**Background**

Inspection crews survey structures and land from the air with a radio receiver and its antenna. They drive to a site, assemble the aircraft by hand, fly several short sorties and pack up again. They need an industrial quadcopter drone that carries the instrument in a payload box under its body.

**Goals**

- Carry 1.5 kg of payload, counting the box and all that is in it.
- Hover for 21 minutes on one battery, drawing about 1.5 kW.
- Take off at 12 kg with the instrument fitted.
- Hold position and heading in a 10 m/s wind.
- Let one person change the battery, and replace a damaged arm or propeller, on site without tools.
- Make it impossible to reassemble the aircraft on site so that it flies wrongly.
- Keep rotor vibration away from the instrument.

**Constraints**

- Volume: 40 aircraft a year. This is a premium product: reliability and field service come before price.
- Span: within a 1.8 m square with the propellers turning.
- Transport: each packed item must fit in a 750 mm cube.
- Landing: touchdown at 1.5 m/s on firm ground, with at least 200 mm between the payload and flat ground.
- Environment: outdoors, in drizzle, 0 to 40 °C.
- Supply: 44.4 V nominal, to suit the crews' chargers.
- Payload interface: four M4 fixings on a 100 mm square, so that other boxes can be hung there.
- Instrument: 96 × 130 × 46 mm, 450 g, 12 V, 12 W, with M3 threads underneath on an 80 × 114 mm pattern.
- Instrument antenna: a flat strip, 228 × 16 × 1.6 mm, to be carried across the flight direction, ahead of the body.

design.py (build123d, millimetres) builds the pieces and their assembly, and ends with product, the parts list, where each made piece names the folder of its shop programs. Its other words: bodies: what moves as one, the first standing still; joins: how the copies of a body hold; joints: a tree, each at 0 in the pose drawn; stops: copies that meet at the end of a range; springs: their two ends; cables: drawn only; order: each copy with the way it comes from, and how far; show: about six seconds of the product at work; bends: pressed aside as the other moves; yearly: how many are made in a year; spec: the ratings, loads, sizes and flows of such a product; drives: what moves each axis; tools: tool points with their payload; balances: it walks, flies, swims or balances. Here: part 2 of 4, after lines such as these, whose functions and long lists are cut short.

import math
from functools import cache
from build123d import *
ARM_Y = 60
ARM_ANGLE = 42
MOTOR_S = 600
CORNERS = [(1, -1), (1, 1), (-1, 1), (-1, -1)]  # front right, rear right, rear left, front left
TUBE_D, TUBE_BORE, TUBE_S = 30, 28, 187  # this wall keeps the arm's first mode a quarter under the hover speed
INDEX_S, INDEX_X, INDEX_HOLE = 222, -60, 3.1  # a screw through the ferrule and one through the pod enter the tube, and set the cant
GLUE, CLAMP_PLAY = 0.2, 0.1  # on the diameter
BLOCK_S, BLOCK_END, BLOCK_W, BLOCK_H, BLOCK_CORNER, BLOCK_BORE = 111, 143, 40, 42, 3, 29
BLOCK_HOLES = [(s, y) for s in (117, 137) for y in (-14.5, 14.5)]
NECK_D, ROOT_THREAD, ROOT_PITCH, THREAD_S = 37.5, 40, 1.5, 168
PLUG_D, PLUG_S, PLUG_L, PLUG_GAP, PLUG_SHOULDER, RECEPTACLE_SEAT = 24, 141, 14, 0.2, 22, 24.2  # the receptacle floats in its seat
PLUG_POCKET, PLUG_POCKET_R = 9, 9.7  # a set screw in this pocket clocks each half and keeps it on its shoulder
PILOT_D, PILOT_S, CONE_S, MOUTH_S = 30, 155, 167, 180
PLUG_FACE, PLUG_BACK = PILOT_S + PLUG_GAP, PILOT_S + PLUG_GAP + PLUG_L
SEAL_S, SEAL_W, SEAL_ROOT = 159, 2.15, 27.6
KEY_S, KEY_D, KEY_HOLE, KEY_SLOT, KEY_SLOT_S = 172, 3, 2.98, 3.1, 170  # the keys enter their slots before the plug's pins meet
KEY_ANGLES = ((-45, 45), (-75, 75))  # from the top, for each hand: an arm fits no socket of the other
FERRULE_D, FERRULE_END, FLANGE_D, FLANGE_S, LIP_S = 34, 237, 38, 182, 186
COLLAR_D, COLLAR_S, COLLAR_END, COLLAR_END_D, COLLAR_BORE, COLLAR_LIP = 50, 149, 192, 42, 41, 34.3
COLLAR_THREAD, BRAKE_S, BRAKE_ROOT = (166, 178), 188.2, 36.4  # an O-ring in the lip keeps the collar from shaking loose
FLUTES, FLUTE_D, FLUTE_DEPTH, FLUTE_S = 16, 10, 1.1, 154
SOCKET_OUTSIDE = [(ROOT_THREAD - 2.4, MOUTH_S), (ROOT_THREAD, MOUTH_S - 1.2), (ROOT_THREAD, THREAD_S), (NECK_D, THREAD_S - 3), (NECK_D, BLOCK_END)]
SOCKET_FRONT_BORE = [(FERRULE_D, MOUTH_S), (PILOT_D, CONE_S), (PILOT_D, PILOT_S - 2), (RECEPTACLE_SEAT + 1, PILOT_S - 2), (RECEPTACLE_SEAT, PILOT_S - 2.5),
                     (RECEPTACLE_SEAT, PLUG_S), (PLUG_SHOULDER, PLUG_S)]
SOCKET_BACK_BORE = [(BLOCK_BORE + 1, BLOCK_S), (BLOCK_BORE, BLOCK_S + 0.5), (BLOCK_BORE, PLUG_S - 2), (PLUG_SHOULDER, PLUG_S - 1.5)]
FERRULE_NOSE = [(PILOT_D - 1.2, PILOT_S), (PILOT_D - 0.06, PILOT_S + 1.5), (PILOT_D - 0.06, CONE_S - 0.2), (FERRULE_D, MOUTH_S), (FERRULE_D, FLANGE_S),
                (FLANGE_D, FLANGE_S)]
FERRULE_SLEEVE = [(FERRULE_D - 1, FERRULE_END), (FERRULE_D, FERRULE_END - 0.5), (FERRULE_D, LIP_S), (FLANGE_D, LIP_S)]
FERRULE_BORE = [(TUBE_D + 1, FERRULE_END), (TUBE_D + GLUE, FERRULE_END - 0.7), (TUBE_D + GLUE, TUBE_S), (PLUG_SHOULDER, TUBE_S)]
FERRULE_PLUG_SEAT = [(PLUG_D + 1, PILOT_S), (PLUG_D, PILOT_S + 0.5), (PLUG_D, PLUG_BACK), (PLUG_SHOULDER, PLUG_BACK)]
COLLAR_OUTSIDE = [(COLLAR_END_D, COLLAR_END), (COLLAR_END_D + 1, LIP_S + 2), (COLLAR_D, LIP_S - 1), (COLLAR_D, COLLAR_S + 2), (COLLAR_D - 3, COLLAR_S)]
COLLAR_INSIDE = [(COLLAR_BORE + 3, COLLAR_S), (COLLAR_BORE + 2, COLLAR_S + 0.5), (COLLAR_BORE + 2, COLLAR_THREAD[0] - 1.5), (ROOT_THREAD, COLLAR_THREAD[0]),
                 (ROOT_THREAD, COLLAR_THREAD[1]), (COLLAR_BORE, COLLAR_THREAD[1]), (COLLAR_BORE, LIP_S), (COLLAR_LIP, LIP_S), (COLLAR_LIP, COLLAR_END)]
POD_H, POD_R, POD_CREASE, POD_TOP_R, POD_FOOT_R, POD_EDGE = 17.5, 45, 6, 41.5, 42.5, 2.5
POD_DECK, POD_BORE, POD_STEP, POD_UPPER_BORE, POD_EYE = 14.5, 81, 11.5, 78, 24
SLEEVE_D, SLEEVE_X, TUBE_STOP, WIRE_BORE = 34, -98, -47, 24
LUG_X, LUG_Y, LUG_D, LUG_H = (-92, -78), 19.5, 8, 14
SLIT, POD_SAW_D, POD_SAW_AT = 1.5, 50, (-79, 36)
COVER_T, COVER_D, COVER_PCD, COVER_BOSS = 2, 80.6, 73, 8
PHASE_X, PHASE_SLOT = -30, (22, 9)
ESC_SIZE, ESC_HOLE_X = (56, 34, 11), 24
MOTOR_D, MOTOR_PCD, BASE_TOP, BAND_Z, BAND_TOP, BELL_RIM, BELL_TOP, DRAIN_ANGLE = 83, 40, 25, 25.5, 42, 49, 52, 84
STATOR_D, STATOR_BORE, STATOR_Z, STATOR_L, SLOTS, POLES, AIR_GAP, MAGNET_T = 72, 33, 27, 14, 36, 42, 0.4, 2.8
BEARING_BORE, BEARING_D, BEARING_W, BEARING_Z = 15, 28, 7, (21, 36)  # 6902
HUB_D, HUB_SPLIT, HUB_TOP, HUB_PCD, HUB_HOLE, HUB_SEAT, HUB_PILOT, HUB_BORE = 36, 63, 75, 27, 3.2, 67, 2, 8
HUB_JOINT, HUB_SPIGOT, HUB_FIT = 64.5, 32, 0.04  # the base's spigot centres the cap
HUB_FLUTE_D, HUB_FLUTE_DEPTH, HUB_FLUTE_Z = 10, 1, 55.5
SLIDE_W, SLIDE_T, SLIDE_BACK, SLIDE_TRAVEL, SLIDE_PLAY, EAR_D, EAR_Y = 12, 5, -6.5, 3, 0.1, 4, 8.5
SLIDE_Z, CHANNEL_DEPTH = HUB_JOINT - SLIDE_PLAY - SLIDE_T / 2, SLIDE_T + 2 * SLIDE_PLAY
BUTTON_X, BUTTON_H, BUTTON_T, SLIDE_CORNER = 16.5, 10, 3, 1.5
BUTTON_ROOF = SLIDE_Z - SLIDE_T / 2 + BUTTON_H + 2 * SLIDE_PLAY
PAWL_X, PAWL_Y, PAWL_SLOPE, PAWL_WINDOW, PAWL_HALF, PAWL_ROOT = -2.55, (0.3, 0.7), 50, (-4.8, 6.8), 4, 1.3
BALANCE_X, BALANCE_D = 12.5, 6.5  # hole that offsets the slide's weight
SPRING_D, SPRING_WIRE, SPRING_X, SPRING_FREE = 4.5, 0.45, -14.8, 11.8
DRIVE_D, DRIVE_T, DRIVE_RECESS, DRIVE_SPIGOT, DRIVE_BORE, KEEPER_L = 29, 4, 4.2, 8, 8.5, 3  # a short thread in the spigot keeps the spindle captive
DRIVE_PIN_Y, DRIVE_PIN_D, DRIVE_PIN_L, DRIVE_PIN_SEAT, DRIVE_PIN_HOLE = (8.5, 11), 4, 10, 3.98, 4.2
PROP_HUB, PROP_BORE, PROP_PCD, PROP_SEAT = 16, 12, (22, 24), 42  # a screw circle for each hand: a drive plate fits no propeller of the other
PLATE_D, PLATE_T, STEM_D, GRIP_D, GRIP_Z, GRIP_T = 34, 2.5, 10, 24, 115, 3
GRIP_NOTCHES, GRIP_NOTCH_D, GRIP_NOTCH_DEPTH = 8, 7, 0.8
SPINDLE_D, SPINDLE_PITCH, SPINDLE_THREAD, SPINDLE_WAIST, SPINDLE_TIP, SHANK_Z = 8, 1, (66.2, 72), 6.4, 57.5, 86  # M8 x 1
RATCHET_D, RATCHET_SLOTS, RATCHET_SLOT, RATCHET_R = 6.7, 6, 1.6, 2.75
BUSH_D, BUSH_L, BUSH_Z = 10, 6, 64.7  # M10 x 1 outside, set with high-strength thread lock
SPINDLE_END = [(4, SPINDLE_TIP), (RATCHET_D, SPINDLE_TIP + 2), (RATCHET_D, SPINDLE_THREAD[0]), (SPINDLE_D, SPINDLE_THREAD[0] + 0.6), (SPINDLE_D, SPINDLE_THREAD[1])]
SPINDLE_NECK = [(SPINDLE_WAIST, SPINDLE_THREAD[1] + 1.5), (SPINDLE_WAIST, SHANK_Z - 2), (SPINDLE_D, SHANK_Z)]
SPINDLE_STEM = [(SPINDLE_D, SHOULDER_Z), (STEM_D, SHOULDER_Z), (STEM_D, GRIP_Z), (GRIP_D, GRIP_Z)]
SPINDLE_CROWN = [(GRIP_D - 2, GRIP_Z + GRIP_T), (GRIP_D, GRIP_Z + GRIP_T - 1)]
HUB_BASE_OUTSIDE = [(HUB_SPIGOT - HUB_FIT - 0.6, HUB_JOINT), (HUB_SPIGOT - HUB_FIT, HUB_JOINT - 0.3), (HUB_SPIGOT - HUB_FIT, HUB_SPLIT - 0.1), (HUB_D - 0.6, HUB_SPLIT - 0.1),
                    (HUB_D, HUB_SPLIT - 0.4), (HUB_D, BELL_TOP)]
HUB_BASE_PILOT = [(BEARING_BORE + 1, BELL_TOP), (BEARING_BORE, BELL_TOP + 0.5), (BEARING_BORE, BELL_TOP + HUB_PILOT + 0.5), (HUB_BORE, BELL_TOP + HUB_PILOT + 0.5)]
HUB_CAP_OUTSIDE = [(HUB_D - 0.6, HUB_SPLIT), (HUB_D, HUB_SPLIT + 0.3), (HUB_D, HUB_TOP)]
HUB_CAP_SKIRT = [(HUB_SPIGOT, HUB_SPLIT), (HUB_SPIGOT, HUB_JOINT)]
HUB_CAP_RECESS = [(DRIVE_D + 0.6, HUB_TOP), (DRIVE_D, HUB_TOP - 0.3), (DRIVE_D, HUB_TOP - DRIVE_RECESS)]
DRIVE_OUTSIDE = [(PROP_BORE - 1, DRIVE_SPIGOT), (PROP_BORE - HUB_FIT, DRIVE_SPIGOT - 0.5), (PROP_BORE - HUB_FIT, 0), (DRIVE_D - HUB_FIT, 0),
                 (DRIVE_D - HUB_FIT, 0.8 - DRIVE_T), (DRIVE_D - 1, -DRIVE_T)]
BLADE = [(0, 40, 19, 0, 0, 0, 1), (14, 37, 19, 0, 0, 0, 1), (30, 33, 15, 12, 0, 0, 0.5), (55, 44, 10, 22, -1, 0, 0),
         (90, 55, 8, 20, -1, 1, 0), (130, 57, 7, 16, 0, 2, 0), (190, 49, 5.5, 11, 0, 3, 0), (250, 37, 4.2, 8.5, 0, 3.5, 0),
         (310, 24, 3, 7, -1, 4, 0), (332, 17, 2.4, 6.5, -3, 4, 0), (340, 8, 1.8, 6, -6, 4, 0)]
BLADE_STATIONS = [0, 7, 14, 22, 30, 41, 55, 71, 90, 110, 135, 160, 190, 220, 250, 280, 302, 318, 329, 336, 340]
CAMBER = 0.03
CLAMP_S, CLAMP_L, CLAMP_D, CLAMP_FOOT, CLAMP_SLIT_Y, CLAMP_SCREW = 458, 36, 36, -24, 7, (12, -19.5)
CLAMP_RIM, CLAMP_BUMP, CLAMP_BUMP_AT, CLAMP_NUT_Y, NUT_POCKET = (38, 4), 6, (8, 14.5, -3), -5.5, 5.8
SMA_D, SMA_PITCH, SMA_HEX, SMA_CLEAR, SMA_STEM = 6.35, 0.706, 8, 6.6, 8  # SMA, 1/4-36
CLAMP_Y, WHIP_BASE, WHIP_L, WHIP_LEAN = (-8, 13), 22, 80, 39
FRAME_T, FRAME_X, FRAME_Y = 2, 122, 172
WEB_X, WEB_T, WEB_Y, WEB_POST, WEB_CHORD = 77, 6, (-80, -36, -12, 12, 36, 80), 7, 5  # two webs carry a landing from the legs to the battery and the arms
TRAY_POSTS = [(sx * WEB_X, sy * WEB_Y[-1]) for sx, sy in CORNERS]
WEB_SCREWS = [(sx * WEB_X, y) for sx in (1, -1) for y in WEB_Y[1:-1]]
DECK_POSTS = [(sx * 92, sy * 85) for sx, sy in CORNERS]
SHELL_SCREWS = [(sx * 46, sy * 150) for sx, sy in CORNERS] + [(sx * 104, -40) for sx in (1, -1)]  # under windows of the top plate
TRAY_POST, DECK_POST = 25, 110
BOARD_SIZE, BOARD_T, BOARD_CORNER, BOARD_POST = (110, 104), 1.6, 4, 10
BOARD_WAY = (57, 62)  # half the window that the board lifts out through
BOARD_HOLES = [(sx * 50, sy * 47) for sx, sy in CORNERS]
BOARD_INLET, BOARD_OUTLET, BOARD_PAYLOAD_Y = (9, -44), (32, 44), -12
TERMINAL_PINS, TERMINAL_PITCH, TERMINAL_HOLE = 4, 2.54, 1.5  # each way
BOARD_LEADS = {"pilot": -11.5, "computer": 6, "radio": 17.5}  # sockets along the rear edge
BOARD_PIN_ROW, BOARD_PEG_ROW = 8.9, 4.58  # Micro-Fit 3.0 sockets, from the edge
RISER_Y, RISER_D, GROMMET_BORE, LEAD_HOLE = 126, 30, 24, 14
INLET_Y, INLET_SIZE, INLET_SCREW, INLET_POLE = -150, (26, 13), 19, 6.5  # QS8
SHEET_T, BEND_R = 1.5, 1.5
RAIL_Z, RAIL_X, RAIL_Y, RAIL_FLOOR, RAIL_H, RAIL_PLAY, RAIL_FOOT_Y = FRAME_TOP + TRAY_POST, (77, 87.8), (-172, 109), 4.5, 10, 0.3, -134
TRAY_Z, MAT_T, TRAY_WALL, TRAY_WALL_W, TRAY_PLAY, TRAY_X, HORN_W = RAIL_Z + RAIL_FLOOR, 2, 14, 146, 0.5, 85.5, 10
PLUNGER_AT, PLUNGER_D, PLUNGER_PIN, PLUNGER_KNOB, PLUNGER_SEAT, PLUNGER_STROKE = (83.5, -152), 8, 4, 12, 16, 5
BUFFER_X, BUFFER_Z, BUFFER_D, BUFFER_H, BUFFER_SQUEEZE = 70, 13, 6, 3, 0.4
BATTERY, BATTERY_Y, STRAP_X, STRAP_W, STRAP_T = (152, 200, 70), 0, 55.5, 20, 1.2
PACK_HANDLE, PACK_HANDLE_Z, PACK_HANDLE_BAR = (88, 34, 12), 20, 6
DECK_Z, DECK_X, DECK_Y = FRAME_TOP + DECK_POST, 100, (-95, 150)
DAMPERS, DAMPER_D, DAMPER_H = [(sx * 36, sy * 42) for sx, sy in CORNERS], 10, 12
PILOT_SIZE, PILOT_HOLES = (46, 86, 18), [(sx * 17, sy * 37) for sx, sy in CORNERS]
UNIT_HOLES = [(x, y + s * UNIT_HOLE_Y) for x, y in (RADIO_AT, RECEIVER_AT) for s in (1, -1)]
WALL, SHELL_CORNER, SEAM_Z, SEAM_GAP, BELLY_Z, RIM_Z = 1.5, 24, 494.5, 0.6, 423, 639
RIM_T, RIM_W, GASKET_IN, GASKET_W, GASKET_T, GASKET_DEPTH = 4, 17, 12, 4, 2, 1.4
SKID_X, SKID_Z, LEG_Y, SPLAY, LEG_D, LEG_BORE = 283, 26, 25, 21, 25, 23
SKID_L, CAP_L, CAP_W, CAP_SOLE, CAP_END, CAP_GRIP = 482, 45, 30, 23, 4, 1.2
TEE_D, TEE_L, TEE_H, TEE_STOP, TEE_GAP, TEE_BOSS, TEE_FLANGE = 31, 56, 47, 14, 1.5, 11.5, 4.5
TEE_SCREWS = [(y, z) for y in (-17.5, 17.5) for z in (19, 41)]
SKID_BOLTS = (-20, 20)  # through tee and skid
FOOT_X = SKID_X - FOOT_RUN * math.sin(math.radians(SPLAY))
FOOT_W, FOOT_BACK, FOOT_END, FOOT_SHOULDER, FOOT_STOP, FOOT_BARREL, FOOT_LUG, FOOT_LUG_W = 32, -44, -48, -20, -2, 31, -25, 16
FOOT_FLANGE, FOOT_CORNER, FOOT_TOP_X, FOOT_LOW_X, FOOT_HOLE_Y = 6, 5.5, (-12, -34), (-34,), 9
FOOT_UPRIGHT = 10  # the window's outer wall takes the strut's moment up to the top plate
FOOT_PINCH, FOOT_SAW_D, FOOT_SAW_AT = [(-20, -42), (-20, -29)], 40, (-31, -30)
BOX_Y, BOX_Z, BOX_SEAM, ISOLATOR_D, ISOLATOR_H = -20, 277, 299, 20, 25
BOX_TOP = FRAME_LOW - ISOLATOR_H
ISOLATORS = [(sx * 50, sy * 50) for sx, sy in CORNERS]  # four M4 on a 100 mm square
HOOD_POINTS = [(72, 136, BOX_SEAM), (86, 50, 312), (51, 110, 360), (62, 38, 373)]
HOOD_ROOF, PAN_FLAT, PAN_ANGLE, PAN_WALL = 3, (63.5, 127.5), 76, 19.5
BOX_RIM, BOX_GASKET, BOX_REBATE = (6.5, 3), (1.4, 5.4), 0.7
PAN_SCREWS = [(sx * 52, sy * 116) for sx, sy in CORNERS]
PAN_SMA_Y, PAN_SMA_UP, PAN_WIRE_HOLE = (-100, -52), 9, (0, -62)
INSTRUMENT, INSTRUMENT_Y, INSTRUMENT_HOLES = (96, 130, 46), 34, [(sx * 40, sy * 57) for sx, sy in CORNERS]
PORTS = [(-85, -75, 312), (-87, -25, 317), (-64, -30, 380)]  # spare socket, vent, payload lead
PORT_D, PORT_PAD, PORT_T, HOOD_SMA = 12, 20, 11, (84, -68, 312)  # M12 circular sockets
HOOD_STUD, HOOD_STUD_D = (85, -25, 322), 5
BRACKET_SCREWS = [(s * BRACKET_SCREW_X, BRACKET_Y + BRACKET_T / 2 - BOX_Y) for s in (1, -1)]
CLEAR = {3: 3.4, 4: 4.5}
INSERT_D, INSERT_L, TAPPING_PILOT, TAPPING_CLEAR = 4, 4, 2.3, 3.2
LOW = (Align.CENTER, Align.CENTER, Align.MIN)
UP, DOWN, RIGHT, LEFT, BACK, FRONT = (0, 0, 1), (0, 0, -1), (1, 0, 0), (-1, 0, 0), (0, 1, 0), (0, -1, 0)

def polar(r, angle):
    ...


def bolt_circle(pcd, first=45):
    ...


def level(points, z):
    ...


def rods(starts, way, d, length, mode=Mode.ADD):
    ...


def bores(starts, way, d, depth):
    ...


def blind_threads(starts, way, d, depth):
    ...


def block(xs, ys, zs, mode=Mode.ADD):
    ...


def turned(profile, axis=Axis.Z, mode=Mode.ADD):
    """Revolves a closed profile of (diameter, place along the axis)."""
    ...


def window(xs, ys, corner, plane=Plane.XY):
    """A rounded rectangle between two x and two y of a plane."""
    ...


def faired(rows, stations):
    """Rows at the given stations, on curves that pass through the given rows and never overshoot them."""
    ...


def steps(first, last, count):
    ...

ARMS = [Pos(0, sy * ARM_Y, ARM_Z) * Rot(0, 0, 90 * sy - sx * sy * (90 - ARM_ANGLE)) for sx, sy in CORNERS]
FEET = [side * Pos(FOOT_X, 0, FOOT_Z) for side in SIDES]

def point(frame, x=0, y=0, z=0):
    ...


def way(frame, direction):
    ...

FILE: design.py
# ---------------------------------------------------------------- arms and rotors


def arm_socket(hand):
    with BuildPart() as socket:
        extrude(window((-BLOCK_W / 2, BLOCK_W / 2), (-BLOCK_H / 2, BLOCK_H / 2), BLOCK_CORNER, Plane.YZ.offset(BLOCK_S)), BLOCK_END - BLOCK_S)
        turned([(0, BLOCK_END), *SOCKET_OUTSIDE[::-1], (0, MOUTH_S)], Axis.X)
        turned([(0, MOUTH_S), *SOCKET_FRONT_BORE, *SOCKET_BACK_BORE[::-1], (0, BLOCK_S)], Axis.X, Mode.SUBTRACT)
        with Locations(*[Rot(angle, 0, 0) * Pos(MOUTH_S, 0, 0) for angle in KEY_ANGLES[hand]]):
            Box(2 * (MOUTH_S - KEY_SLOT_S), KEY_SLOT, ROOT_THREAD, align=LOW, mode=Mode.SUBTRACT)
        bores([(PLUG_S + PLUG_POCKET, 0, 0)], UP, 3, NECK_D)
        blind_threads(level(BLOCK_HOLES, BLOCK_H / 2), DOWN, 4, 9)
        blind_threads(level(BLOCK_HOLES, -BLOCK_H / 2), UP, 4, 9)
    return socket.part


def make_clockwise_arm_socket():
    return arm_socket(0)


def make_anticlockwise_arm_socket():
    return arm_socket(1)


def arm_ferrule(hand):
    with BuildPart() as ferrule:
        turned([*FERRULE_NOSE, *FERRULE_SLEEVE[::-1], *FERRULE_BORE, *FERRULE_PLUG_SEAT[::-1]], Axis.X)
        with Locations(Plane.YZ.offset(SEAL_S)):
            Cylinder(PILOT_D / 2 + 1, SEAL_W, align=LOW, mode=Mode.SUBTRACT)
            Cylinder(SEAL_ROOT / 2, SEAL_W, align=LOW)
            Cylinder(PLUG_D / 2, SEAL_W, align=LOW, mode=Mode.SUBTRACT)
        for angle in KEY_ANGLES[hand]:
            bores([(KEY_S, 0, 0)], way(Rot(angle, 0, 0), UP), KEY_HOLE, FERRULE_D)
        bores([(PLUG_FACE + PLUG_POCKET, 0, 0), (INDEX_S, 0, 0)], UP, 3, FERRULE_D)
    return ferrule.part


def make_clockwise_arm_ferrule():
    return arm_ferrule(0)


def make_anticlockwise_arm_ferrule():
    return arm_ferrule(1)


def make_arm_collar():
    with BuildPart() as collar:
        turned([*COLLAR_OUTSIDE, *COLLAR_INSIDE], Axis.X)
        bores([(BRAKE_S, 0, 0)], RIGHT, BRAKE_ROOT, SEAL_W)  # O-ring groove
        reach = COLLAR_D / 2 - FLUTE_DEPTH + FLUTE_D / 2
        bores([(FLUTE_S, *polar(reach, 360 * k / FLUTES)) for k in range(FLUTES)], RIGHT, FLUTE_D, COLLAR_END - FLUTE_S)
    return collar.part


def tube(d, bore, length):
    with BuildPart() as piece:
        with BuildSketch():
            Circle(d / 2)
            Circle(bore / 2, mode=Mode.SUBTRACT)
        extrude(amount=length)
    return piece.part


def make_arm_tube(cant, antenna=False):
    with BuildPart() as arm:
        rods([(TUBE_S, 0, 0)], RIGHT, TUBE_D, MOTOR_S + TUBE_STOP - TUBE_S)
        bores([(TUBE_S, 0, 0)], RIGHT, TUBE_BORE, MOTOR_S)
        bores([(INDEX_S, 0, 0)], UP, INDEX_HOLE, TUBE_D)
        bores([(MOTOR_S + INDEX_X, 0, 0)], way(Rot(cant, 0, 0), DOWN), INDEX_HOLE, TUBE_D)
        if antenna:
            bores([(CLAMP_S, 0, 0)], DOWN, 6, TUBE_D)
    return arm.part


def pod_room(bore):
    with BuildSketch() as room:
        Circle(bore / 2)
        with Locations(*bolt_circle(COVER_PCD + 3)):
            Circle(COVER_BOSS / 2 + 1.5, mode=Mode.SUBTRACT)
        fillet(room.vertices(), 6.5)
    return room.sketch


def pod_windows():
    with BuildSketch() as windows:
        Circle(POD_EYE / 2)
        with PolarLocations(PHASE_X, 4):
            SlotOverall(*PHASE_SLOT, rotation=90)
    return windows.sketch


def make_motor_pod():
    with BuildPart() as pod:
        turned([(0, -POD_H), (2 * POD_FOOT_R, -POD_H), (2 * POD_R, 0), (2 * POD_R, POD_CREASE), (2 * POD_TOP_R, POD_H), (0, POD_H)])
        fillet(pod.edges().sort_by(Axis.Z)[0], POD_EDGE)
        rods([(SLEEVE_X, 0, 0)], RIGHT, SLEEVE_D, -SLEEVE_X - 30)
        with BuildSketch():
            with Locations(*[(x, 0) for x in LUG_X]):
                SlotCenterToCenter(2 * LUG_Y, LUG_D, rotation=90)
        extrude(amount=LUG_H / 2, both=True)
        # room for the speed controller
        bores([(0, 0, -POD_H)], UP, COVER_D + 0.4, COVER_T)
        extrude(Pos(0, 0, -POD_H) * pod_room(POD_BORE), POD_H + POD_STEP, mode=Mode.SUBTRACT)
        extrude(Pos(0, 0, POD_STEP) * pod_room(POD_UPPER_BORE), POD_DECK - POD_STEP, mode=Mode.SUBTRACT)
        blind_threads(level(bolt_circle(COVER_PCD), COVER_T - POD_H), UP, 3, 7)
        bores(level(bolt_circle(MOTOR_PCD), POD_DECK), UP, CLEAR[4], POD_H)
        extrude(Pos(0, 0, POD_DECK) * pod_windows(), POD_H, mode=Mode.SUBTRACT)
        seat = TUBE_D + CLAMP_PLAY
        turned([(0, SLEEVE_X), (seat + 1, SLEEVE_X), (seat, SLEEVE_X + 0.5), (seat, TUBE_STOP), (WIRE_BORE, TUBE_STOP), (WIRE_BORE, -36), (0, -36)],
               Axis.X, Mode.SUBTRACT)
        lugs = [(x, s * LUG_Y) for x in LUG_X for s in (1, -1)]
        bores(level(lugs, 0), UP, CLEAR[3], LUG_H / 2)
        bores(level(lugs, 0), DOWN, 3, LUG_H / 2)
        bores([(INDEX_X, 0, 0)], DOWN, 3, SLEEVE_D)
        with BuildSketch():
            with Locations(*[(POD_SAW_AT[0] - 25, s * POD_SAW_AT[1]) for s in (1, -1)]):
                SlotCenterToCenter(50, POD_SAW_D)
        extrude(amount=SLIT / 2, both=True, mode=Mode.SUBTRACT)
    return pod.part


def make_pod_cover():
    with BuildPart() as cover:
        with BuildSketch():
            Circle(COVER_D / 2)
            with Locations(*bolt_circle(COVER_PCD), (ESC_HOLE_X, 0), (-ESC_HOLE_X, 0)):
                Circle(CLEAR[3] / 2, mode=Mode.SUBTRACT)
        extrude(amount=COVER_T)
    return cover.part


def make_speed_controller():
    length, width, height = ESC_SIZE
    with BuildPart() as esc:
        extrude(window((-length / 2, length / 2), (-width / 2, width / 2), 3), height)
        for y in steps(-6, 6, 5):
            block((-14, 14), (y - 0.6, y + 0.6), (height, height + 3))
        rods([(-14, y, height + 3) for y in (-12.5, 12.5)], RIGHT, 8, 22)
        bores([(s * ESC_HOLE_X, 0, 0) for s in (1, -1)], UP, 3, 6)
    return esc.part


def make_motor_base():
    hub_top = BEARING_Z[1] + BEARING_W
    with BuildPart() as base:
        rim = [(d, z + dz) for z in (20, 22.5) for d, dz in ((MOTOR_D, 0), (MOTOR_D - 1.5, 0), (MOTOR_D - 1.5, 1), (MOTOR_D, 1))]
        turned([(22, POD_H), (MOTOR_D - 4, POD_H), (MOTOR_D, POD_H + 1.2), *rim, (MOTOR_D, BASE_TOP), (MOTOR_D - 4, BASE_TOP), (MOTOR_D - 4, 20),
                (48, 20), (48, BASE_TOP), (37, BASE_TOP), (37, STATOR_Z), (STATOR_BORE, STATOR_Z), (STATOR_BORE, hub_top), (BEARING_D, hub_top),
                (BEARING_D, BEARING_Z[1]), (25, BEARING_Z[1]), (25, BEARING_Z[0] + BEARING_W), (BEARING_D, BEARING_Z[0] + BEARING_W), (BEARING_D, POD_H + 1), (22, POD_H + 1)])
        bores(level(bolt_circle(MOTOR_PCD), POD_H), UP, 4, BASE_TOP - POD_H)
        with Locations(*[Rot(0, 0, s * DRAIN_ANGLE) * Pos(MOTOR_D / 2, 0, 22.2) for s in (1, -1)]):  # drain windows
            Box(8, 18, 4.4, mode=Mode.SUBTRACT)
        with BuildSketch(Plane.XY.offset(POD_H)):
            with Locations((PHASE_X, 0)):
                SlotOverall(*PHASE_SLOT, rotation=90)
        extrude(amount=4, mode=Mode.SUBTRACT)
    return base.part


def make_motor_stator():
    with BuildPart() as stator:
        with BuildSketch(Plane.XY.offset(STATOR_Z)):
            Circle(STATOR_D / 2)
            Circle(STATOR_BORE / 2, mode=Mode.SUBTRACT)
            with PolarLocations(STATOR_D / 2 - 4, SLOTS):
                Rectangle(10, 2.8, mode=Mode.SUBTRACT)
            with PolarLocations(21.5, 6):
                Circle(3.5, mode=Mode.SUBTRACT)
        extrude(amount=STATOR_L)
    return stator.part


def make_motor_winding():
    with BuildPart() as winding:
        with BuildSketch(Plane.XY.offset(STATOR_Z)):
            with PolarLocations(STATOR_D / 2 - 5.2, SLOTS):
                Rectangle(7, 2.6)
        extrude(amount=STATOR_L)
        for z, rise in ((STATOR_Z, -3), (STATOR_Z + STATOR_L, 3)):
            turned([(53, z), (STATOR_D - 2, z), (STATOR_D - 5, z + rise), (56, z + rise)])
    return winding.part


def make_motor_magnets():
    inner = STATOR_D / 2 + AIR_GAP
    with BuildPart() as magnets:
        with BuildSketch(Plane.XY.offset(STATOR_Z)):
            Circle(inner + MAGNET_T)
            Circle(inner, mode=Mode.SUBTRACT)
            with PolarLocations(inner, POLES):
                Rectangle(2 * MAGNET_T - 1, 1, mode=Mode.SUBTRACT)
        extrude(amount=STATOR_L)
    return magnets.part


def make_motor_flux_ring():
    with BuildPart() as band:
        bore = STATOR_D + 2 * (AIR_GAP + MAGNET_T)
        turned([(bore, BAND_Z), (MOTOR_D - 0.6, BAND_Z), (MOTOR_D - 0.6, BAND_TOP), (bore, BAND_TOP)])
    return band.part


def make_motor_bell():
    with BuildPart() as bell:
        rim = [(d, z + dz) for z in (43.5, 46) for d, dz in ((MOTOR_D, 0), (MOTOR_D - 1.5, 0), (MOTOR_D - 1.5, 1), (MOTOR_D, 1))]
        turned([(MOTOR_D - 5, BAND_TOP), (MOTOR_D, BAND_TOP), *rim, (MOTOR_D, BELL_RIM - 0.5), (MOTOR_D - 2, BELL_RIM), (HUB_D + 4, BELL_TOP),
                (BEARING_BORE, BELL_TOP), (BEARING_BORE, 43), (19, 43), (19, 44), (35, 44), (38, 49.5), (MOTOR_D - 5, 47)])
        bores(level(bolt_circle(HUB_PCD), BELL_TOP), DOWN, 3, 8)
    return bell.part


def make_motor_shaft():
    with BuildPart() as shaft:
        turned([(8, BEARING_Z[0] - 2), (19, BEARING_Z[0] - 2), (19, BEARING_Z[0]), (BEARING_BORE, BEARING_Z[0]), (BEARING_BORE, BELL_TOP),
                (BEARING_BORE - 0.04, BELL_TOP), (BEARING_BORE - 0.04, BELL_TOP + HUB_PILOT - 0.5), (BEARING_BORE - 1, BELL_TOP + HUB_PILOT), (8, BELL_TOP + HUB_PILOT)])
    return shaft.part


def button_recess():
    half = SLIDE_W / 2 + SLIDE_CORNER + 0.1
    return window((BUTTON_X - SLIDE_TRAVEL, HUB_D / 2 + 4), (-half, half), SLIDE_CORNER + 0.1)


def slide_channel():
    """The channel that the release slide runs in, with pockets for its ears and its spring."""
    half, ear, corner = SLIDE_W / 2 + SLIDE_PLAY, EAR_Y + EAR_D / 2 + 0.3, SLIDE_CORNER + 0.1
    ear_xs = (-EAR_D / 2 - SLIDE_TRAVEL - 0.4, EAR_D / 2)
    with BuildSketch() as channel:
        add(window((SLIDE_BACK - SLIDE_TRAVEL - 0.6, HUB_D / 2 + 4), (-half, half), corner))
        add(window(ear_xs, (-ear, ear), corner))
        add(window((SPRING_X, 0), (-SPRING_D / 2 - 0.35, SPRING_D / 2 + 0.35), corner))
        fillet([channel.vertices().sort_by_distance((x, s * half, 0))[0] for x in ear_xs for s in (1, -1)], SLIDE_CORNER)
        add(button_recess())
    return channel.sketch


def hub_flutes():
    return bolt_circle(HUB_D + HUB_FLUTE_D - 2 * HUB_FLUTE_DEPTH)


def drive_pins(hand):
    return [(0, s * DRIVE_PIN_Y[hand]) for s in (1, -1)]


def make_hub_base():
    with BuildPart() as base:
        turned([(HUB_BORE, HUB_JOINT), *HUB_BASE_OUTSIDE, *HUB_BASE_PILOT])
        extrude(Pos(0, 0, HUB_JOINT) * slide_channel(), -CHANNEL_DEPTH, mode=Mode.SUBTRACT)
        bores(level(bolt_circle(HUB_PCD), BELL_TOP), UP, HUB_HOLE, HUB_JOINT)
        bores([(BALANCE_X, 0, BELL_TOP)], UP, BALANCE_D, HUB_JOINT)
        bores(level(hub_flutes(), HUB_FLUTE_Z), UP, HUB_FLUTE_D, HUB_JOINT)
    return base.part


def hub_cap(hand):
    with BuildPart() as cap:
        turned([(BUSH_D, HUB_JOINT), *HUB_CAP_SKIRT[::-1], *HUB_CAP_OUTSIDE, *HUB_CAP_RECESS, (BUSH_D, HUB_TOP - DRIVE_RECESS)])
        extrude(Pos(0, 0, HUB_SPLIT) * button_recess(), BUTTON_ROOF - HUB_SPLIT, mode=Mode.SUBTRACT)
        bores(level(drive_pins(hand), HUB_JOINT), UP, DRIVE_PIN_HOLE, HUB_TOP)
        bores(level(bolt_circle(HUB_PCD), HUB_JOINT), UP, HUB_HOLE, HUB_TOP)
        bores(level(bolt_circle(HUB_PCD), HUB_SEAT), UP, 6, HUB_TOP)
    return cap.part


def make_black_hub_cap():
    return hub_cap(0)


def make_bright_hub_cap():
    return hub_cap(1)


def make_release_slide():
    with BuildPart() as slide:
        with BuildSketch() as outline:
            add(window((SLIDE_BACK, BUTTON_X + BUTTON_T), (-SLIDE_W / 2, SLIDE_W / 2), 2))
            with Locations((BUTTON_X, 0)):
                Rectangle(BUTTON_T, SLIDE_W, align=(Align.MIN, Align.CENTER))
            RectangleRounded(EAR_D, 2 * EAR_Y + EAR_D, SLIDE_CORNER + 0.1)
            roots = [(x, s * SLIDE_W / 2, 0) for x in (-EAR_D / 2, EAR_D / 2) for s in (1, -1)]
            fillet([outline.vertices().sort_by_distance(root)[0] for root in roots], SLIDE_CORNER)
        extrude(amount=SLIDE_T / 2, both=True)
        block((BUTTON_X, BUTTON_X + BUTTON_T), (-SLIDE_W / 2, SLIDE_W / 2), (-SLIDE_T / 2, BUTTON_H - SLIDE_T / 2))
        with BuildSketch() as opening:  # the pawl: its slope rides over the ratchet as the spindle is tightened, its square flank stops it loosening
            (back, front), (slope_y, flank_y) = PAWL_WINDOW, PAWL_Y
            foot = PAWL_X - (slope_y + PAWL_HALF) / math.tan(math.radians(PAWL_SLOPE))
            Polygon((PAWL_X, slope_y), (foot, -PAWL_HALF), (front, -PAWL_HALF), (front, PAWL_HALF), (back, PAWL_HALF), (back, flank_y), (PAWL_X, flank_y), align=None)
            fillet([v for v in opening.vertices() if abs(v.X - PAWL_X) > 1], PAWL_ROOT)
        extrude(amount=SLIDE_T, both=True, mode=Mode.SUBTRACT)
    return slide.part


def make_release_spring():
    return tube(SPRING_D, SPRING_D - 2 * SPRING_WIRE, SLIDE_BACK - SPRING_X)


def drive_plate(hand):
    with BuildPart() as plate:
        keeper = DRIVE_SPIGOT - KEEPER_L
        turned([*DRIVE_OUTSIDE, (DRIVE_BORE, -DRIVE_T), (DRIVE_BORE, keeper), (SPINDLE_D, keeper), (SPINDLE_D, DRIVE_SPIGOT)])
        bores(level(bolt_circle(PROP_PCD[hand]), 0), DOWN, 3, DRIVE_T)
        bores(level(drive_pins(hand), 0), DOWN, DRIVE_PIN_SEAT, DRIVE_T)
    return plate.part


def make_clockwise_drive_plate():
    return drive_plate(0)


def make_anticlockwise_drive_plate():
    return drive_plate(1)


def make_propeller_plate():
    with BuildPart() as plate:
        with BuildSketch():
            Circle(PLATE_D / 2)
            Circle(DRIVE_BORE / 2, mode=Mode.SUBTRACT)
            with PolarLocations(sum(PROP_PCD) / 4, 4, 45):  # short slots that suit both hands
                SlotCenterToCenter((PROP_PCD[1] - PROP_PCD[0]) / 2, CLEAR[3], mode=Mode.SUBTRACT)
        extrude(amount=PLATE_T)
    return plate.part


def grip_notches():
    return [polar((GRIP_D + GRIP_NOTCH_D) / 2 - GRIP_NOTCH_DEPTH, 360 * k / GRIP_NOTCHES) for k in range(GRIP_NOTCHES)]


def ratchet_slots():
    with BuildSketch() as slots:
        with PolarLocations(RATCHET_R + 1, RATCHET_SLOTS):
            SlotCenterToCenter(2, RATCHET_SLOT)
    return slots.sketch


def make_prop_spindle():
    with BuildPart() as spindle:
        turned([(0, SPINDLE_TIP), *SPINDLE_END, *SPINDLE_NECK, *SPINDLE_STEM, *SPINDLE_CROWN[::-1], (0, GRIP_Z + GRIP_T)])
        extrude(Pos(0, 0, SPINDLE_TIP) * ratchet_slots(), SPINDLE_THREAD[0] - SPINDLE_TIP, mode=Mode.SUBTRACT)
        bores(level(grip_notches(), GRIP_Z), UP, GRIP_NOTCH_D, GRIP_T)
    return spindle.part


def blade_section(row):
    """The section at one radius, with its leading edge toward +y."""
    r, chord, thick, angle, sweep, rise, boxy = row
    place = Pos(r, sweep, rise) * Rot(angle, 0, 0)
    points = []
    for turn in range(0, 360, 18):
        u, v = polar(1, turn)
        half = thick / 2 * math.copysign(round(abs(v), 9) ** (1 - 0.45 * boxy), v) * (1 + 0.35 * (1 - boxy) * u)
        points.append(point(place, 0, u * chord / 2, half + CAMBER * (1 - boxy) * chord * v * v))
    return Wire([Edge.make_spline(points, periodic=True, parameters=list(range(len(points) + 1)))])


def propeller(hand):
    blade = Solid.make_loft([blade_section(row) for row in faired(BLADE, BLADE_STATIONS)])
    with BuildPart() as prop:
        with PolarLocations(0, 2):
            add(blade if hand > 0 else blade.mirror(Plane.XZ))
        bores([(0, 0, PROP_HUB / 2)], UP, PROP_SEAT, 10)
        bores([(0, 0, -PROP_HUB / 2)], DOWN, PROP_SEAT, 10)
        bores([(0, 0, -PROP_HUB)], UP, PROP_BORE, 2 * PROP_HUB)
        bores(level(bolt_circle(PROP_PCD[1 if hand > 0 else 0], 0), -PROP_HUB), UP, CLEAR[3], 2 * PROP_HUB)
    return prop.part


def make_anticlockwise_propeller():
    return propeller(1)


def make_clockwise_propeller():
    return propeller(-1)


def make_antenna_clamp():
    half, (screw_x, screw_z) = CLAMP_L / 2, CLAMP_SCREW
    with BuildPart() as clamp:
        with BuildSketch(Plane.YZ):
            Circle(CLAMP_D / 2)
            with Locations((CLAMP_Y[0], CLAMP_FOOT)):
                RectangleRounded(CLAMP_Y[1] - CLAMP_Y[0], 16, 1.5, align=(Align.MIN, Align.MIN))
        extrude(amount=half, both=True)
        rods([(-half, 0, 0), (half - CLAMP_RIM[1], 0, 0)], RIGHT, *CLAMP_RIM)
        with Locations(*[(sx * CLAMP_BUMP_AT[0], sy * CLAMP_BUMP_AT[1], CLAMP_BUMP_AT[2]) for sx, sy in CORNERS]):
            Sphere(CLAMP_BUMP)
        bores([(-half, 0, 0)], RIGHT, TUBE_D + CLAMP_PLAY, CLAMP_L)
        extrude(window((-7, 7), (-11, 11), 5, Plane.XY.offset(8)), 15, mode=Mode.SUBTRACT)
        block((-half, half), (CLAMP_SLIT_Y - SLIT / 2, CLAMP_SLIT_Y + SLIT / 2), (CLAMP_FOOT, 0), Mode.SUBTRACT)
        bores([(s * screw_x, CLAMP_Y[1], screw_z) for s in (1, -1)], FRONT, CLEAR[3], CLAMP_Y[1] - CLAMP_Y[0])
        with BuildSketch(*[Plane((s * screw_x, CLAMP_NUT_Y, screw_z), z_dir=FRONT) for s in (1, -1)]):
            RegularPolygon(NUT_POCKET / 2, 6, major_radius=False)
        extrude(amount=CLAMP_D / 2, mode=Mode.SUBTRACT)
        bores([(0, 0, CLAMP_FOOT)], UP, SMA_D + GLUE, 15)
    return clamp.part

def make_antenna_base():
    with BuildPart() as base:
        turned([(SMA_D, 0), (10, 0), (10, 10), (9, 11), (8.4, WHIP_BASE - 5), (0, WHIP_BASE - 5), (0, 6), (SMA_D, 6)])
        with Locations((0, 0, WHIP_BASE - 3)):
            Sphere(5)
    return base.part


def make_antenna_whip():
    with BuildPart() as whip:
        turned([(0, 0), (9.4, 0), (9, 14), (7, WHIP_L - 2), (4, WHIP_L), (0, WHIP_L)])
        Sphere(5, mode=Mode.SUBTRACT)
    return whip.part


def make_arm_connector(plug):
    pins = [(0, y, z) for y, z in ((-5, -2), (5, -2), (0, 5))]
    with BuildPart() as connector:
        rods([(0, 0, 0)], RIGHT, PLUG_D - 0.1, PLUG_L)
        bores([(PLUG_POCKET, 0, PLUG_POCKET_R)], UP, CLEAR[3], PLUG_D)
        if plug:
            rods(pins, LEFT, 3.5, 8)
            chamfer(connector.edges().group_by(Axis.X)[0], 0.7)
        else:
            bores([(PLUG_L, y, z) for _, y, z in pins], LEFT, 3.6, 9)
            chamfer(connector.edges().group_by(Axis.X)[-1], 0.7)
    return connector.part


# ---------------------------------------------------------------- centre frame


def frame_outline():
    along, across = polar(1, ARM_ANGLE)
    nose_x = (BLOCK_END - (FRAME_Y - ARM_Y) * across) / along
    side_y = ARM_Y + (BLOCK_END - FRAME_X * along) / across
    right = [(nose_x, -FRAME_Y), (FRAME_X, -side_y), (FRAME_X, side_y), (nose_x, FRAME_Y)]
    with BuildSketch() as outline:
        Polygon(*right, *[(-x, y) for x, y in reversed(right)], align=None)
        fillet(outline.vertices(), 15)
        with Locations(*[point(arm, s, y)[:2] for arm in ARMS for s, y in BLOCK_HOLES]):
            Circle(CLEAR[4] / 2, mode=Mode.SUBTRACT)
        with Locations(*TRAY_POSTS, *DECK_POSTS, *WEB_SCREWS):
            Circle(CLEAR[3] / 2, mode=Mode.SUBTRACT)
    return outline.sketch


def both_sides(windows):
    return [window((s * xs[0], s * xs[1]), ys, 7) for xs, ys in windows for s in (1, -1)]


def foot_holes(xs):
    return [point(foot, x, s * FOOT_HOLE_Y)[:2] for foot in FEET for x in xs for s in (1, -1)]


def make_frame_web():
    """Built flat, with its length along x and its height along y."""
    with BuildPart() as web:
        with BuildSketch():
            Rectangle(2 * WEB_Y[-1] + WEB_POST, BLOCK_H)
            add([window((a + WEB_POST / 2, b - WEB_POST / 2), (WEB_CHORD - BLOCK_H / 2, BLOCK_H / 2 - WEB_CHORD), 5.5) for a, b in zip(WEB_Y, WEB_Y[1:])], mode=Mode.SUBTRACT)
        extrude(amount=WEB_T / 2, both=True)
        for side, inward in ((1, FRONT), (-1, BACK)):
            blind_threads([(x, side * BLOCK_H / 2, 0) for x in WEB_Y], inward, 3, 7)
    return web.part


def make_bottom_plate():
    with BuildPart() as plate:
        with BuildSketch():
            add(frame_outline())
            add(both_sides([((6, 60), (92, 140)), ((6, 60), (-140, -92)), ((58, 73), (-59, -8)), ((5, 41), (-82, -6)), ((5, 41), (6, 82)),
                            ((84, 114), (-32, -8)), ((84, 114), (-76, -48)), ((84, 114), (54, 77)), ((47, 70), (56, 84)),
                            ((FOOT_X - 25, 140), (LEG_Y - FOOT_W / 2 - 3, LEG_Y + FOOT_W / 2 + 3))]), mode=Mode.SUBTRACT)
            with Locations(*foot_holes(FOOT_LOW_X), *[(x, y + BOX_Y) for x, y in ISOLATORS]):
                Circle(CLEAR[4] / 2, mode=Mode.SUBTRACT)
            with Locations(*SHELL_SCREWS, *BOARD_HOLES):
                Circle(CLEAR[3] / 2, mode=Mode.SUBTRACT)
        extrude(amount=FRAME_T)
    return plate.part


def make_top_plate():
    with BuildPart() as plate:
        with BuildSketch():
            add(frame_outline())
            RectangleRounded(2 * BOARD_WAY[0], 2 * BOARD_WAY[1], 7, mode=Mode.SUBTRACT)
            add(both_sides([((84, 114), (-76, -4)), ((84, 114), (52, 77)), ((26, 62), (90, 158)), ((30, 62), (-158, -90))]), mode=Mode.SUBTRACT)
            add(window((-20, 20), (-122, -84), 7), mode=Mode.SUBTRACT)
            with Locations(*foot_holes(FOOT_TOP_X)):
                Circle(CLEAR[4] / 2, mode=Mode.SUBTRACT)
            with Locations((0, RISER_Y)):
                Circle(RISER_D / 2, mode=Mode.SUBTRACT)
            with Locations((0, INLET_Y)):
                RectangleRounded(INLET_SIZE[0] + 1, INLET_SIZE[1] + 1, 2, mode=Mode.SUBTRACT)
                with Locations((INLET_SCREW, 0), (-INLET_SCREW, 0)):
                    Circle(CLEAR[3] / 2, mode=Mode.SUBTRACT)
        extrude(amount=FRAME_T)
    return plate.part


def fold(edge, root_w, top_w, length, angle):
    """Adds a bend and its flange. edge: origin on the underside where the bend starts, x along it, y outward."""
    axis = Axis(edge.from_local_coords((0, 0, SHEET_T + BEND_R)), edge.x_dir)
    with BuildSketch(Plane(edge.origin, x_dir=edge.x_dir, z_dir=-edge.y_dir)) as root:
        Rectangle(root_w, SHEET_T, align=(Align.CENTER, Align.MIN))
    revolve(root.sketch, axis, angle)
    with BuildSketch(flange_plane(edge, angle)) as leg:
        Polygon((-root_w / 2, 0), (root_w / 2, 0), (top_w / 2, length), (-top_w / 2, length), align=None)
    extrude(leg.sketch, SHEET_T)


def flange_plane(edge, angle):
    """The outer face of a flange: y runs up it from the end of the bend, z into the tray."""
    return Plane(edge.location * Pos(0, 0, SHEET_T + BEND_R) * Rot(angle, 0, 0) * Pos(0, 0, -SHEET_T - BEND_R))


def sheet_edge(heading, distance):
    return Plane(Rot(0, 0, heading - 90) * Pos(0, distance, 0))


# heading, distance from the middle, width at the bend and at the top, length, angle
TRAY_FLAT = BATTERY[1] / 2 + TRAY_PLAY - BEND_R
TRAY_FOLDS = [(heading, TRAY_FLAT, TRAY_WALL_W, TRAY_WALL_W, TRAY_WALL - SHEET_T - BEND_R, 90) for heading in (90, 270)]
BUFFER_Y = TRAY_FLAT + BEND_R + SHEET_T + BUFFER_H - BUFFER_SQUEEZE
PAN_FOLDS = [(heading, PAN_FLAT[k], 2 * PAN_FLAT[1 - k] - 1, 2 * PAN_FLAT[1 - k] + (16, 11)[1 - k], PAN_WALL, PAN_ANGLE)
             for heading, k in ((0, 0), (180, 0), (90, 1), (270, 1))]


def tray_windows():
    return both_sides([((6, 58), (-86, -6)), ((6, 58), (6, 86))])


def tray_floor():
    """Its edges run in the rails, and the plungers drop in front of its two horns."""
    horn, inner = PLUNGER_AT[1] + PLUNGER_PIN / 2, TRAY_X - HORN_W
    right = [(inner, -TRAY_FLAT), (inner, horn), (TRAY_X, horn), (TRAY_X, TRAY_FLAT - 10), (TRAY_X - 4, TRAY_FLAT)]
    with BuildSketch() as floor:
        Polygon(*right, *[(-x, y) for x, y in reversed(right)], align=None)
        add(tray_windows(), mode=Mode.SUBTRACT)
    return floor.sketch


def make_right_battery_rail():
    """Built on the tops of the tray posts."""
    (inner, outer), (front, rear), groove = RAIL_X, RAIL_Y, RAIL_FLOOR + SHEET_T + RAIL_PLAY
    posts = [at for at in TRAY_POSTS if at[0] > 0]
    with BuildPart() as rail:
        block(RAIL_X, RAIL_Y, (0, RAIL_H))
        rods(level(posts, 0), UP, 12, RAIL_FLOOR)
        rods([(*PLUNGER_AT, 0)], UP, PLUNGER_KNOB, PLUNGER_SEAT)
        rods([((inner + outer) / 2, RAIL_FOOT_Y, 0)], DOWN, 7, TRAY_POST)
        block((BUFFER_X - BUFFER_D / 2, outer), (BUFFER_Y, rear), (0, BUFFER_Z + BUFFER_D / 2 + 1))
        with BuildSketch(Plane.YZ.offset(inner)):  # the groove, with a funnel toward the doorway
            Polygon((front, 2), (front + 10, RAIL_FLOOR), (TRAY_FLAT + 2, RAIL_FLOOR), (TRAY_FLAT + 2, groove), (front + 10, groove), (front, RAIL_H - 1), align=None)
        extrude(amount=TRAY_X + RAIL_PLAY - inner, mode=Mode.SUBTRACT)
        bores(level(posts, 0), UP, CLEAR[3], RAIL_H)
        bores(level(posts, RAIL_FLOOR - 2), UP, 6.4, RAIL_H)
        bores([(*PLUNGER_AT, 0)], UP, PLUNGER_PIN + 0.4, RAIL_H)
        bores([(*PLUNGER_AT, groove)], UP, PLUNGER_D + GLUE, PLUNGER_SEAT)
    return rail.part


def make_left_battery_rail():
    with BuildPart() as rail:
        mirror(make_right_battery_rail(), Plane.YZ)
    return rail.part


def make_battery_tray():
    with BuildPart() as tray:
        extrude(tray_floor(), SHEET_T)
        for heading, distance, *flange in TRAY_FOLDS:
            fold(sheet_edge(heading, distance), *flange)
    return tray.part


def make_battery_mat():
    with BuildPart() as mat:
        with BuildSketch():
            RectangleRounded(BATTERY[0] - 4, 2 * TRAY_FLAT - 6, 5)
            add(tray_windows(), mode=Mode.SUBTRACT)
        extrude(amount=MAT_T)
    return mat.part


def make_battery():
    with BuildPart() as pack:
        Box(*BATTERY, align=LOW)
        fillet(pack.edges().filter_by(Axis.X), 4)
        extrude(window((-30, 30), (38, 58), 4, Plane.XZ.offset(BATTERY[1] / 2)), 6)
        width, reach, height = PACK_HANDLE
        with BuildSketch(Plane((0, -BATTERY[1] / 2, PACK_HANDLE_Z))):
            RectangleRounded(width, 2 * reach, 12)
            RectangleRounded(width - 2 * PACK_HANDLE_BAR, 2 * (reach - PACK_HANDLE_BAR), 12 - PACK_HANDLE_BAR, mode=Mode.SUBTRACT)
        extrude(amount=height)
    return pack.part


def make_battery_strap():
    """Runs lengthwise round pack and tray, which go in and out as one."""
    half, side, top = TRAY_FLAT + BEND_R + SHEET_T, BATTERY[1] / 2, SHEET_T + MAT_T + BATTERY[2]
    with BuildPart() as strap:
        for grow, mode in ((STRAP_T, Mode.ADD), (0, Mode.SUBTRACT)):
            right = [(half + grow, -grow), (half + grow, TRAY_WALL + 1), (side + grow, TRAY_WALL + 9), (side + grow, top + grow)]
            with BuildSketch(Plane.YZ) as loop:
                Polygon(*right, *[(-x, z) for x, z in reversed(right)], align=None)
                fillet(loop.vertices().group_by(Axis.Y)[0], BEND_R + SHEET_T + grow)
                fillet(loop.vertices().group_by(Axis.Y)[-1], 4 + grow)
            extrude(amount=STRAP_W / 2, both=True, mode=mode)
    return strap.part


def make_avionics_deck():
    with BuildPart() as deck:
        with BuildSketch():
            add(window((-DECK_X, DECK_X), (DECK_Y[0], 95), 8))
            add(window((-30, 30), (60, DECK_Y[1]), 12))
            add(both_sides([((8, 78), (-84, -54)), ((8, 78), (58, 84)), ((48, 90), (-44, -18))]), mode=Mode.SUBTRACT)
            add(window((-26, 26), (-44, 44), 7), mode=Mode.SUBTRACT)
            with Locations((0, RISER_Y)):
                Circle(RISER_D / 2, mode=Mode.SUBTRACT)
            with Locations(*DECK_POSTS, *DAMPERS, *UNIT_HOLES):
                Circle(CLEAR[3] / 2, mode=Mode.SUBTRACT)
        extrude(amount=SHEET_T)
    return deck.part


def make_controller_plate():
    with BuildPart() as plate:
        with BuildSketch():
            RectangleRounded(2 * DAMPERS[1][0] + 14, 2 * DAMPERS[1][1] + 14, 7)
            RectangleRounded(40, 56, 7, mode=Mode.SUBTRACT)
            with Locations(*DAMPERS, *PILOT_HOLES):
                Circle(CLEAR[3] / 2, mode=Mode.SUBTRACT)
        extrude(amount=SHEET_T)
    return plate.part


def make_power_board():
    with BuildPart() as board:
        with BuildSketch():
            RectangleRounded(*BOARD_SIZE, BOARD_CORNER)
            with Locations(*BOARD_HOLES):
                Circle(1.6, mode=Mode.SUBTRACT)
            pegs = [BOARD_LEADS["pilot"] - 5.35, BOARD_LEADS["pilot"] + 5.35, BOARD_LEADS["computer"], BOARD_LEADS["radio"]]
            with Locations(*[(x, BOARD_SIZE[1] / 2 - BOARD_PEG_ROW) for x in pegs], (BOARD_PEG_ROW - BOARD_SIZE[0] / 2, BOARD_PAYLOAD_Y)):
                Circle(1.5, mode=Mode.SUBTRACT)
            with Locations(*[(s * BOARD_INLET[0], BOARD_INLET[1]) for s in (1, -1)]), GridLocations(TERMINAL_PITCH, TERMINAL_PITCH, TERMINAL_PINS, TERMINAL_PINS):
                Circle(TERMINAL_HOLE / 2, mode=Mode.SUBTRACT)
        extrude(amount=BOARD_T)
    return board.part


# ---------------------------------------------------------------- legs


def on_leg(across, along):
    """x and z in a leg socket of a point across and along the strut."""
    c, s = polar(1, SPLAY)
    return across * c - along * s, across * s + along * c


def leg_x(across, z):
    return across / math.cos(math.radians(SPLAY)) - z * math.tan(math.radians(SPLAY))


STRUT = Rot(0, -SPLAY, 0)


def leg_socket_side():
    half, low, high = FOOT_W / 2, FOOT_FLANGE, BLOCK_H - FOOT_FLANGE
    with BuildSketch() as side:
        Polygon(on_leg(FOOT_LUG, FOOT_END), on_leg(half, FOOT_END), (leg_x(half, BLOCK_H), BLOCK_H), (FOOT_BACK, BLOCK_H), (FOOT_BACK, 0),
                (leg_x(-half, 0), 0), on_leg(FOOT_LUG, FOOT_SHOULDER), align=None)
        fillet(side.vertices().sort_by_distance((leg_x(-half, 0), 0, 0))[0], FOOT_CORNER)
        with BuildSketch(mode=Mode.SUBTRACT) as opening:
            Polygon((FOOT_BACK + 4, low), (leg_x(half - FOOT_UPRIGHT, low), low), (leg_x(half - FOOT_UPRIGHT, high), high), (FOOT_BACK + 4, high), align=None)
            fillet(opening.vertices(), FOOT_CORNER)
    return side.sketch


def leg_socket_barrel():
    with BuildSketch() as barrel:
        Circle(FOOT_BARREL / 2)
        Rectangle(2 - FOOT_LUG, FOOT_LUG_W, align=(Align.MAX, Align.CENTER))
        fillet(barrel.vertices().group_by(Axis.X)[1], FOOT_CORNER)
    return barrel.sketch


def make_leg_socket():
    half, flange = FOOT_W / 2, FOOT_FLANGE
    with BuildPart() as socket:
        extrude(Plane.XZ * leg_socket_side(), half, both=True)
        end = Plane(STRUT * Pos(0, 0, FOOT_END))
        with BuildSketch(end):
            Rectangle(70, 50)
            add(leg_socket_barrel(), mode=Mode.SUBTRACT)
        extrude(amount=FOOT_SHOULDER - FOOT_END, mode=Mode.SUBTRACT)
        with Locations(end):
            seat = (LEG_D + CLAMP_PLAY) / 2
            Cylinder(seat, FOOT_STOP - FOOT_END, align=LOW, mode=Mode.SUBTRACT)
            Cone(seat + 0.5, seat, 0.5, align=LOW, mode=Mode.SUBTRACT)
        pinch = [point(STRUT, across, 0, along) for across, along in FOOT_PINCH]
        bores(pinch, FRONT, CLEAR[4], half)
        bores(pinch, BACK, 4, half)
        with BuildSketch(Plane.XZ):
            with Locations(on_leg(FOOT_SAW_AT[0], FOOT_SAW_AT[1] - 20)):
                SlotCenterToCenter(40, FOOT_SAW_D, rotation=90 + SPLAY)
        extrude(amount=SLIT / 2, both=True, mode=Mode.SUBTRACT)
        bores([(x, s * FOOT_HOLE_Y, BLOCK_H) for x in FOOT_TOP_X for s in (1, -1)], DOWN, 4, flange + 4)
        bores([(x, s * FOOT_HOLE_Y, 0) for x in FOOT_LOW_X for s in (1, -1)], UP, 4, flange + 4)
    return socket.part


def make_skid_tee():
    """The skid runs along y and the strut up z; both are bonded, a slit closes on the strut, and two bolts pass through the skid."""
    with BuildPart() as tee:
        rods([(0, -TEE_L / 2, 0)], BACK, TEE_D, TEE_L)
        rods([(0, 0, 0)], UP, TEE_D - 0.6, TEE_H)
        extrude(window((-22.5, 22.5), (0, TEE_H - 1), 4, Plane.YZ), TEE_FLANGE, both=True)
        rods([(-TEE_BOSS, y, z) for y, z in TEE_SCREWS], RIGHT, 8, 2 * TEE_BOSS)
        for side in (RIGHT, LEFT):
            bores([(side[0] * TEE_BOSS, y, z) for y, z in TEE_SCREWS], side, 7, 8)
        rods([(-TEE_D / 2 - 0.5, y, 0) for y in SKID_BOLTS], RIGHT, 8, TEE_D + 1)
        block((-TEE_GAP / 2, TEE_GAP / 2), (-TEE_L / 2, TEE_L / 2), (0, TEE_H), Mode.SUBTRACT)
        bores([(0, -TEE_L / 2, 0)], BACK, LEG_D + GLUE, TEE_L)
        bores([(0, 0, TEE_STOP)], UP, LEG_D + GLUE, TEE_H)
        bores([(-TEE_BOSS, y, z) for y, z in TEE_SCREWS], RIGHT, CLEAR[3], 2 * TEE_BOSS)
        bores([(-TEE_D, y, 0) for y in SKID_BOLTS], RIGHT, CLEAR[3], 2 * TEE_D)
    return tee.part


def make_skid():
    with BuildPart() as skid:
        add(tube(LEG_D, LEG_BORE, SKID_L))
        bores([(-LEG_D, 0, SKID_L / 2 + LEG_Y + y) for y in SKID_BOLTS], RIGHT, INDEX_HOLE, 2 * LEG_D)
    return skid.part


def make_skid_cap():
    """Open toward +y, with the skid's end at y = 0 and the sole on the floor."""
    with BuildPart() as cap:
        with BuildSketch(Plane.XZ.offset(CAP_END)) as outline:
            with BuildLine():
                Polyline((-CAP_W / 2, 0), (-CAP_SOLE / 2 - 1, -SKID_Z), (CAP_SOLE / 2 + 1, -SKID_Z), (CAP_W / 2, 0))
                ThreePointArc((CAP_W / 2, 0), (0, CAP_W / 2), (-CAP_W / 2, 0))
            make_face()
            fillet(outline.vertices().group_by(Axis.Y)[0], 3.5)
        extrude(amount=CAP_L, dir=BACK)
        fillet(cap.faces().sort_by(Axis.Y)[0].edges(), 1.5)
        bores([(0, 0, 0)], BACK, LEG_D - CAP_GRIP, CAP_L)
        extrude(window((-9, 9), (3.5 - SKID_Z, -16), 2, Plane.XZ), CAP_L, dir=BACK, mode=Mode.SUBTRACT)  # cushion hollow
    return cap.part


# ---------------------------------------------------------------- instrument box


def hood_body(inset=0.0):
    """The faceted body and its neck; inset draws the corners in by a wall."""
    points = [(x - inset, y - inset * (1.3 if y > 100 else 0), z) for x, y, z in HOOD_POINTS]
    with BuildPart() as body:
        ConvexPolyhedron([(sx * x, sy * y, z) for x, y, z in points for sx, sy in CORNERS], align=None)
        right = [(x, s * y) for (x, y, _), s in ((points[2], -1), (points[3], -1), (points[3], 1), (points[2], 1))]
        with BuildSketch(Plane.XY.offset(points[2][2] - 5)):
            Polygon(*right, *[(-x, y) for x, y in reversed(right)], align=None)
        extrude(amount=BOX_TOP - (HOOD_ROOF if inset else 0) - points[2][2] + 5)
    return body.part


def hood_band(outer, inner):
    """A band between two distances from the hood's lower edge."""
    x, y, _ = HOOD_POINTS[0]
    with BuildSketch() as band:
        RectangleRounded(2 * (x - outer), 2 * (y - outer), 0.5)
        RectangleRounded(2 * (x - inner), 2 * (y - inner), 2, mode=Mode.SUBTRACT)
    return band.sketch


def make_box_gasket():
    with BuildPart() as gasket:
        extrude(hood_band(*BOX_GASKET), GASKET_T)
    return gasket.part


def make_box_hood():
    floor = BOX_Z + SHEET_T
    with BuildPart() as posts:  # and the rim that carries the gasket
        rods(level(PAN_SCREWS, BOX_SEAM), UP, 10, 60)
        extrude(Pos(0, 0, BOX_SEAM) * hood_band(-5, BOX_RIM[0]), BOX_RIM[1])
        add(hood_body(1), mode=Mode.INTERSECT)
        rods(level(PAN_SCREWS, floor), UP, 10, BOX_SEAM - floor)
    with BuildPart() as hood:
        add(hood_body())
        rods([HOOD_STUD], LEFT, HOOD_STUD_D, 6)
        add(hood_body(WALL + 0.4), mode=Mode.SUBTRACT)
        add(posts.part)
        extrude(Pos(0, 0, BOX_SEAM) * hood_band(BOX_GASKET[0] - 0.2, BOX_RIM[0] + 1), BOX_REBATE, mode=Mode.SUBTRACT)
        bores(level(PAN_SCREWS, floor), UP, INSERT_D, INSERT_L + 4)
        bores(level(ISOLATORS, BOX_TOP), DOWN, CLEAR[4], HOOD_ROOF)
        for (x, y, z), d, pad in [*[(port, PORT_D, PORT_PAD) for port in PORTS], (HOOD_SMA, SMA_D, 12)]:
            inward = RIGHT if x < 0 else LEFT
            rods([(x, y, z)], inward, pad, PORT_T)
            bores([(x, y, z)], inward, d + GLUE, PORT_T)
    return hood.part


def make_backing_plate():
    with BuildPart() as plate:
        with BuildSketch():
            RectangleRounded(2 * ISOLATORS[1][0] + 12, 2 * ISOLATORS[1][1] + 12, 6)
            RectangleRounded(64, 84, 10, mode=Mode.SUBTRACT)
            add(both_sides([((43, 70), (-42, 42))]), mode=Mode.SUBTRACT)
            with Locations(*ISOLATORS):
                Circle(CLEAR[4] / 2, mode=Mode.SUBTRACT)
        extrude(amount=FRAME_T)
    return plate.part


def pan_floor():
    with BuildSketch() as floor:
        Rectangle(2 * PAN_FLAT[0], 2 * PAN_FLAT[1])
        with Locations(*PAN_SCREWS, *[(x, y + INSTRUMENT_Y) for x, y in INSTRUMENT_HOLES]):
            Circle(CLEAR[3] / 2, mode=Mode.SUBTRACT)
        with Locations(*BRACKET_SCREWS):
            Circle(CLEAR[4] / 2, mode=Mode.SUBTRACT)
        with Locations(PAN_WIRE_HOLE):
            Circle(LEAD_HOLE / 2, mode=Mode.SUBTRACT)
    return floor.sketch


PAN_SMA = [flange_plane(sheet_edge(180, PAN_FLAT[0]), PAN_ANGLE).location * Pos(y, PAN_SMA_UP, 0) for y in PAN_SMA_Y]


def make_box_pan():
    with BuildPart() as pan:
        extrude(pan_floor(), SHEET_T)
        for heading, distance, *flange in PAN_FOLDS:
            fold(sheet_edge(heading, distance), *flange)
        with Locations(*PAN_SMA):
            Cylinder(SMA_CLEAR / 2, 4 * SHEET_T, mode=Mode.SUBTRACT)
    return pan.part


def make_corner_seal():
    """The bead that closes a folded corner of the pan, built about the corner of its floor."""
    points = []
    for (heading, distance, root_w, top_w, length, angle), end in ((PAN_FOLDS[0], -1), (PAN_FOLDS[2], 1)):
        for turn, width, up in [*[(turn, root_w, 0) for turn in steps(0, angle, 4)], (angle, top_w, length)]:
            face = flange_plane(sheet_edge(heading, distance), turn)
            points += [face.from_local_coords((end * (width / 2 - back), up, depth)) - Vector(PAN_FLAT) for back, depth in ((0.2, 0.1), (4, SHEET_T + 1))]
    with BuildPart() as bead:
        ConvexPolyhedron(points, align=None)
        add(make_box_pan().moved(Pos(-Vector(PAN_FLAT))), mode=Mode.SUBTRACT)
    return bead.part
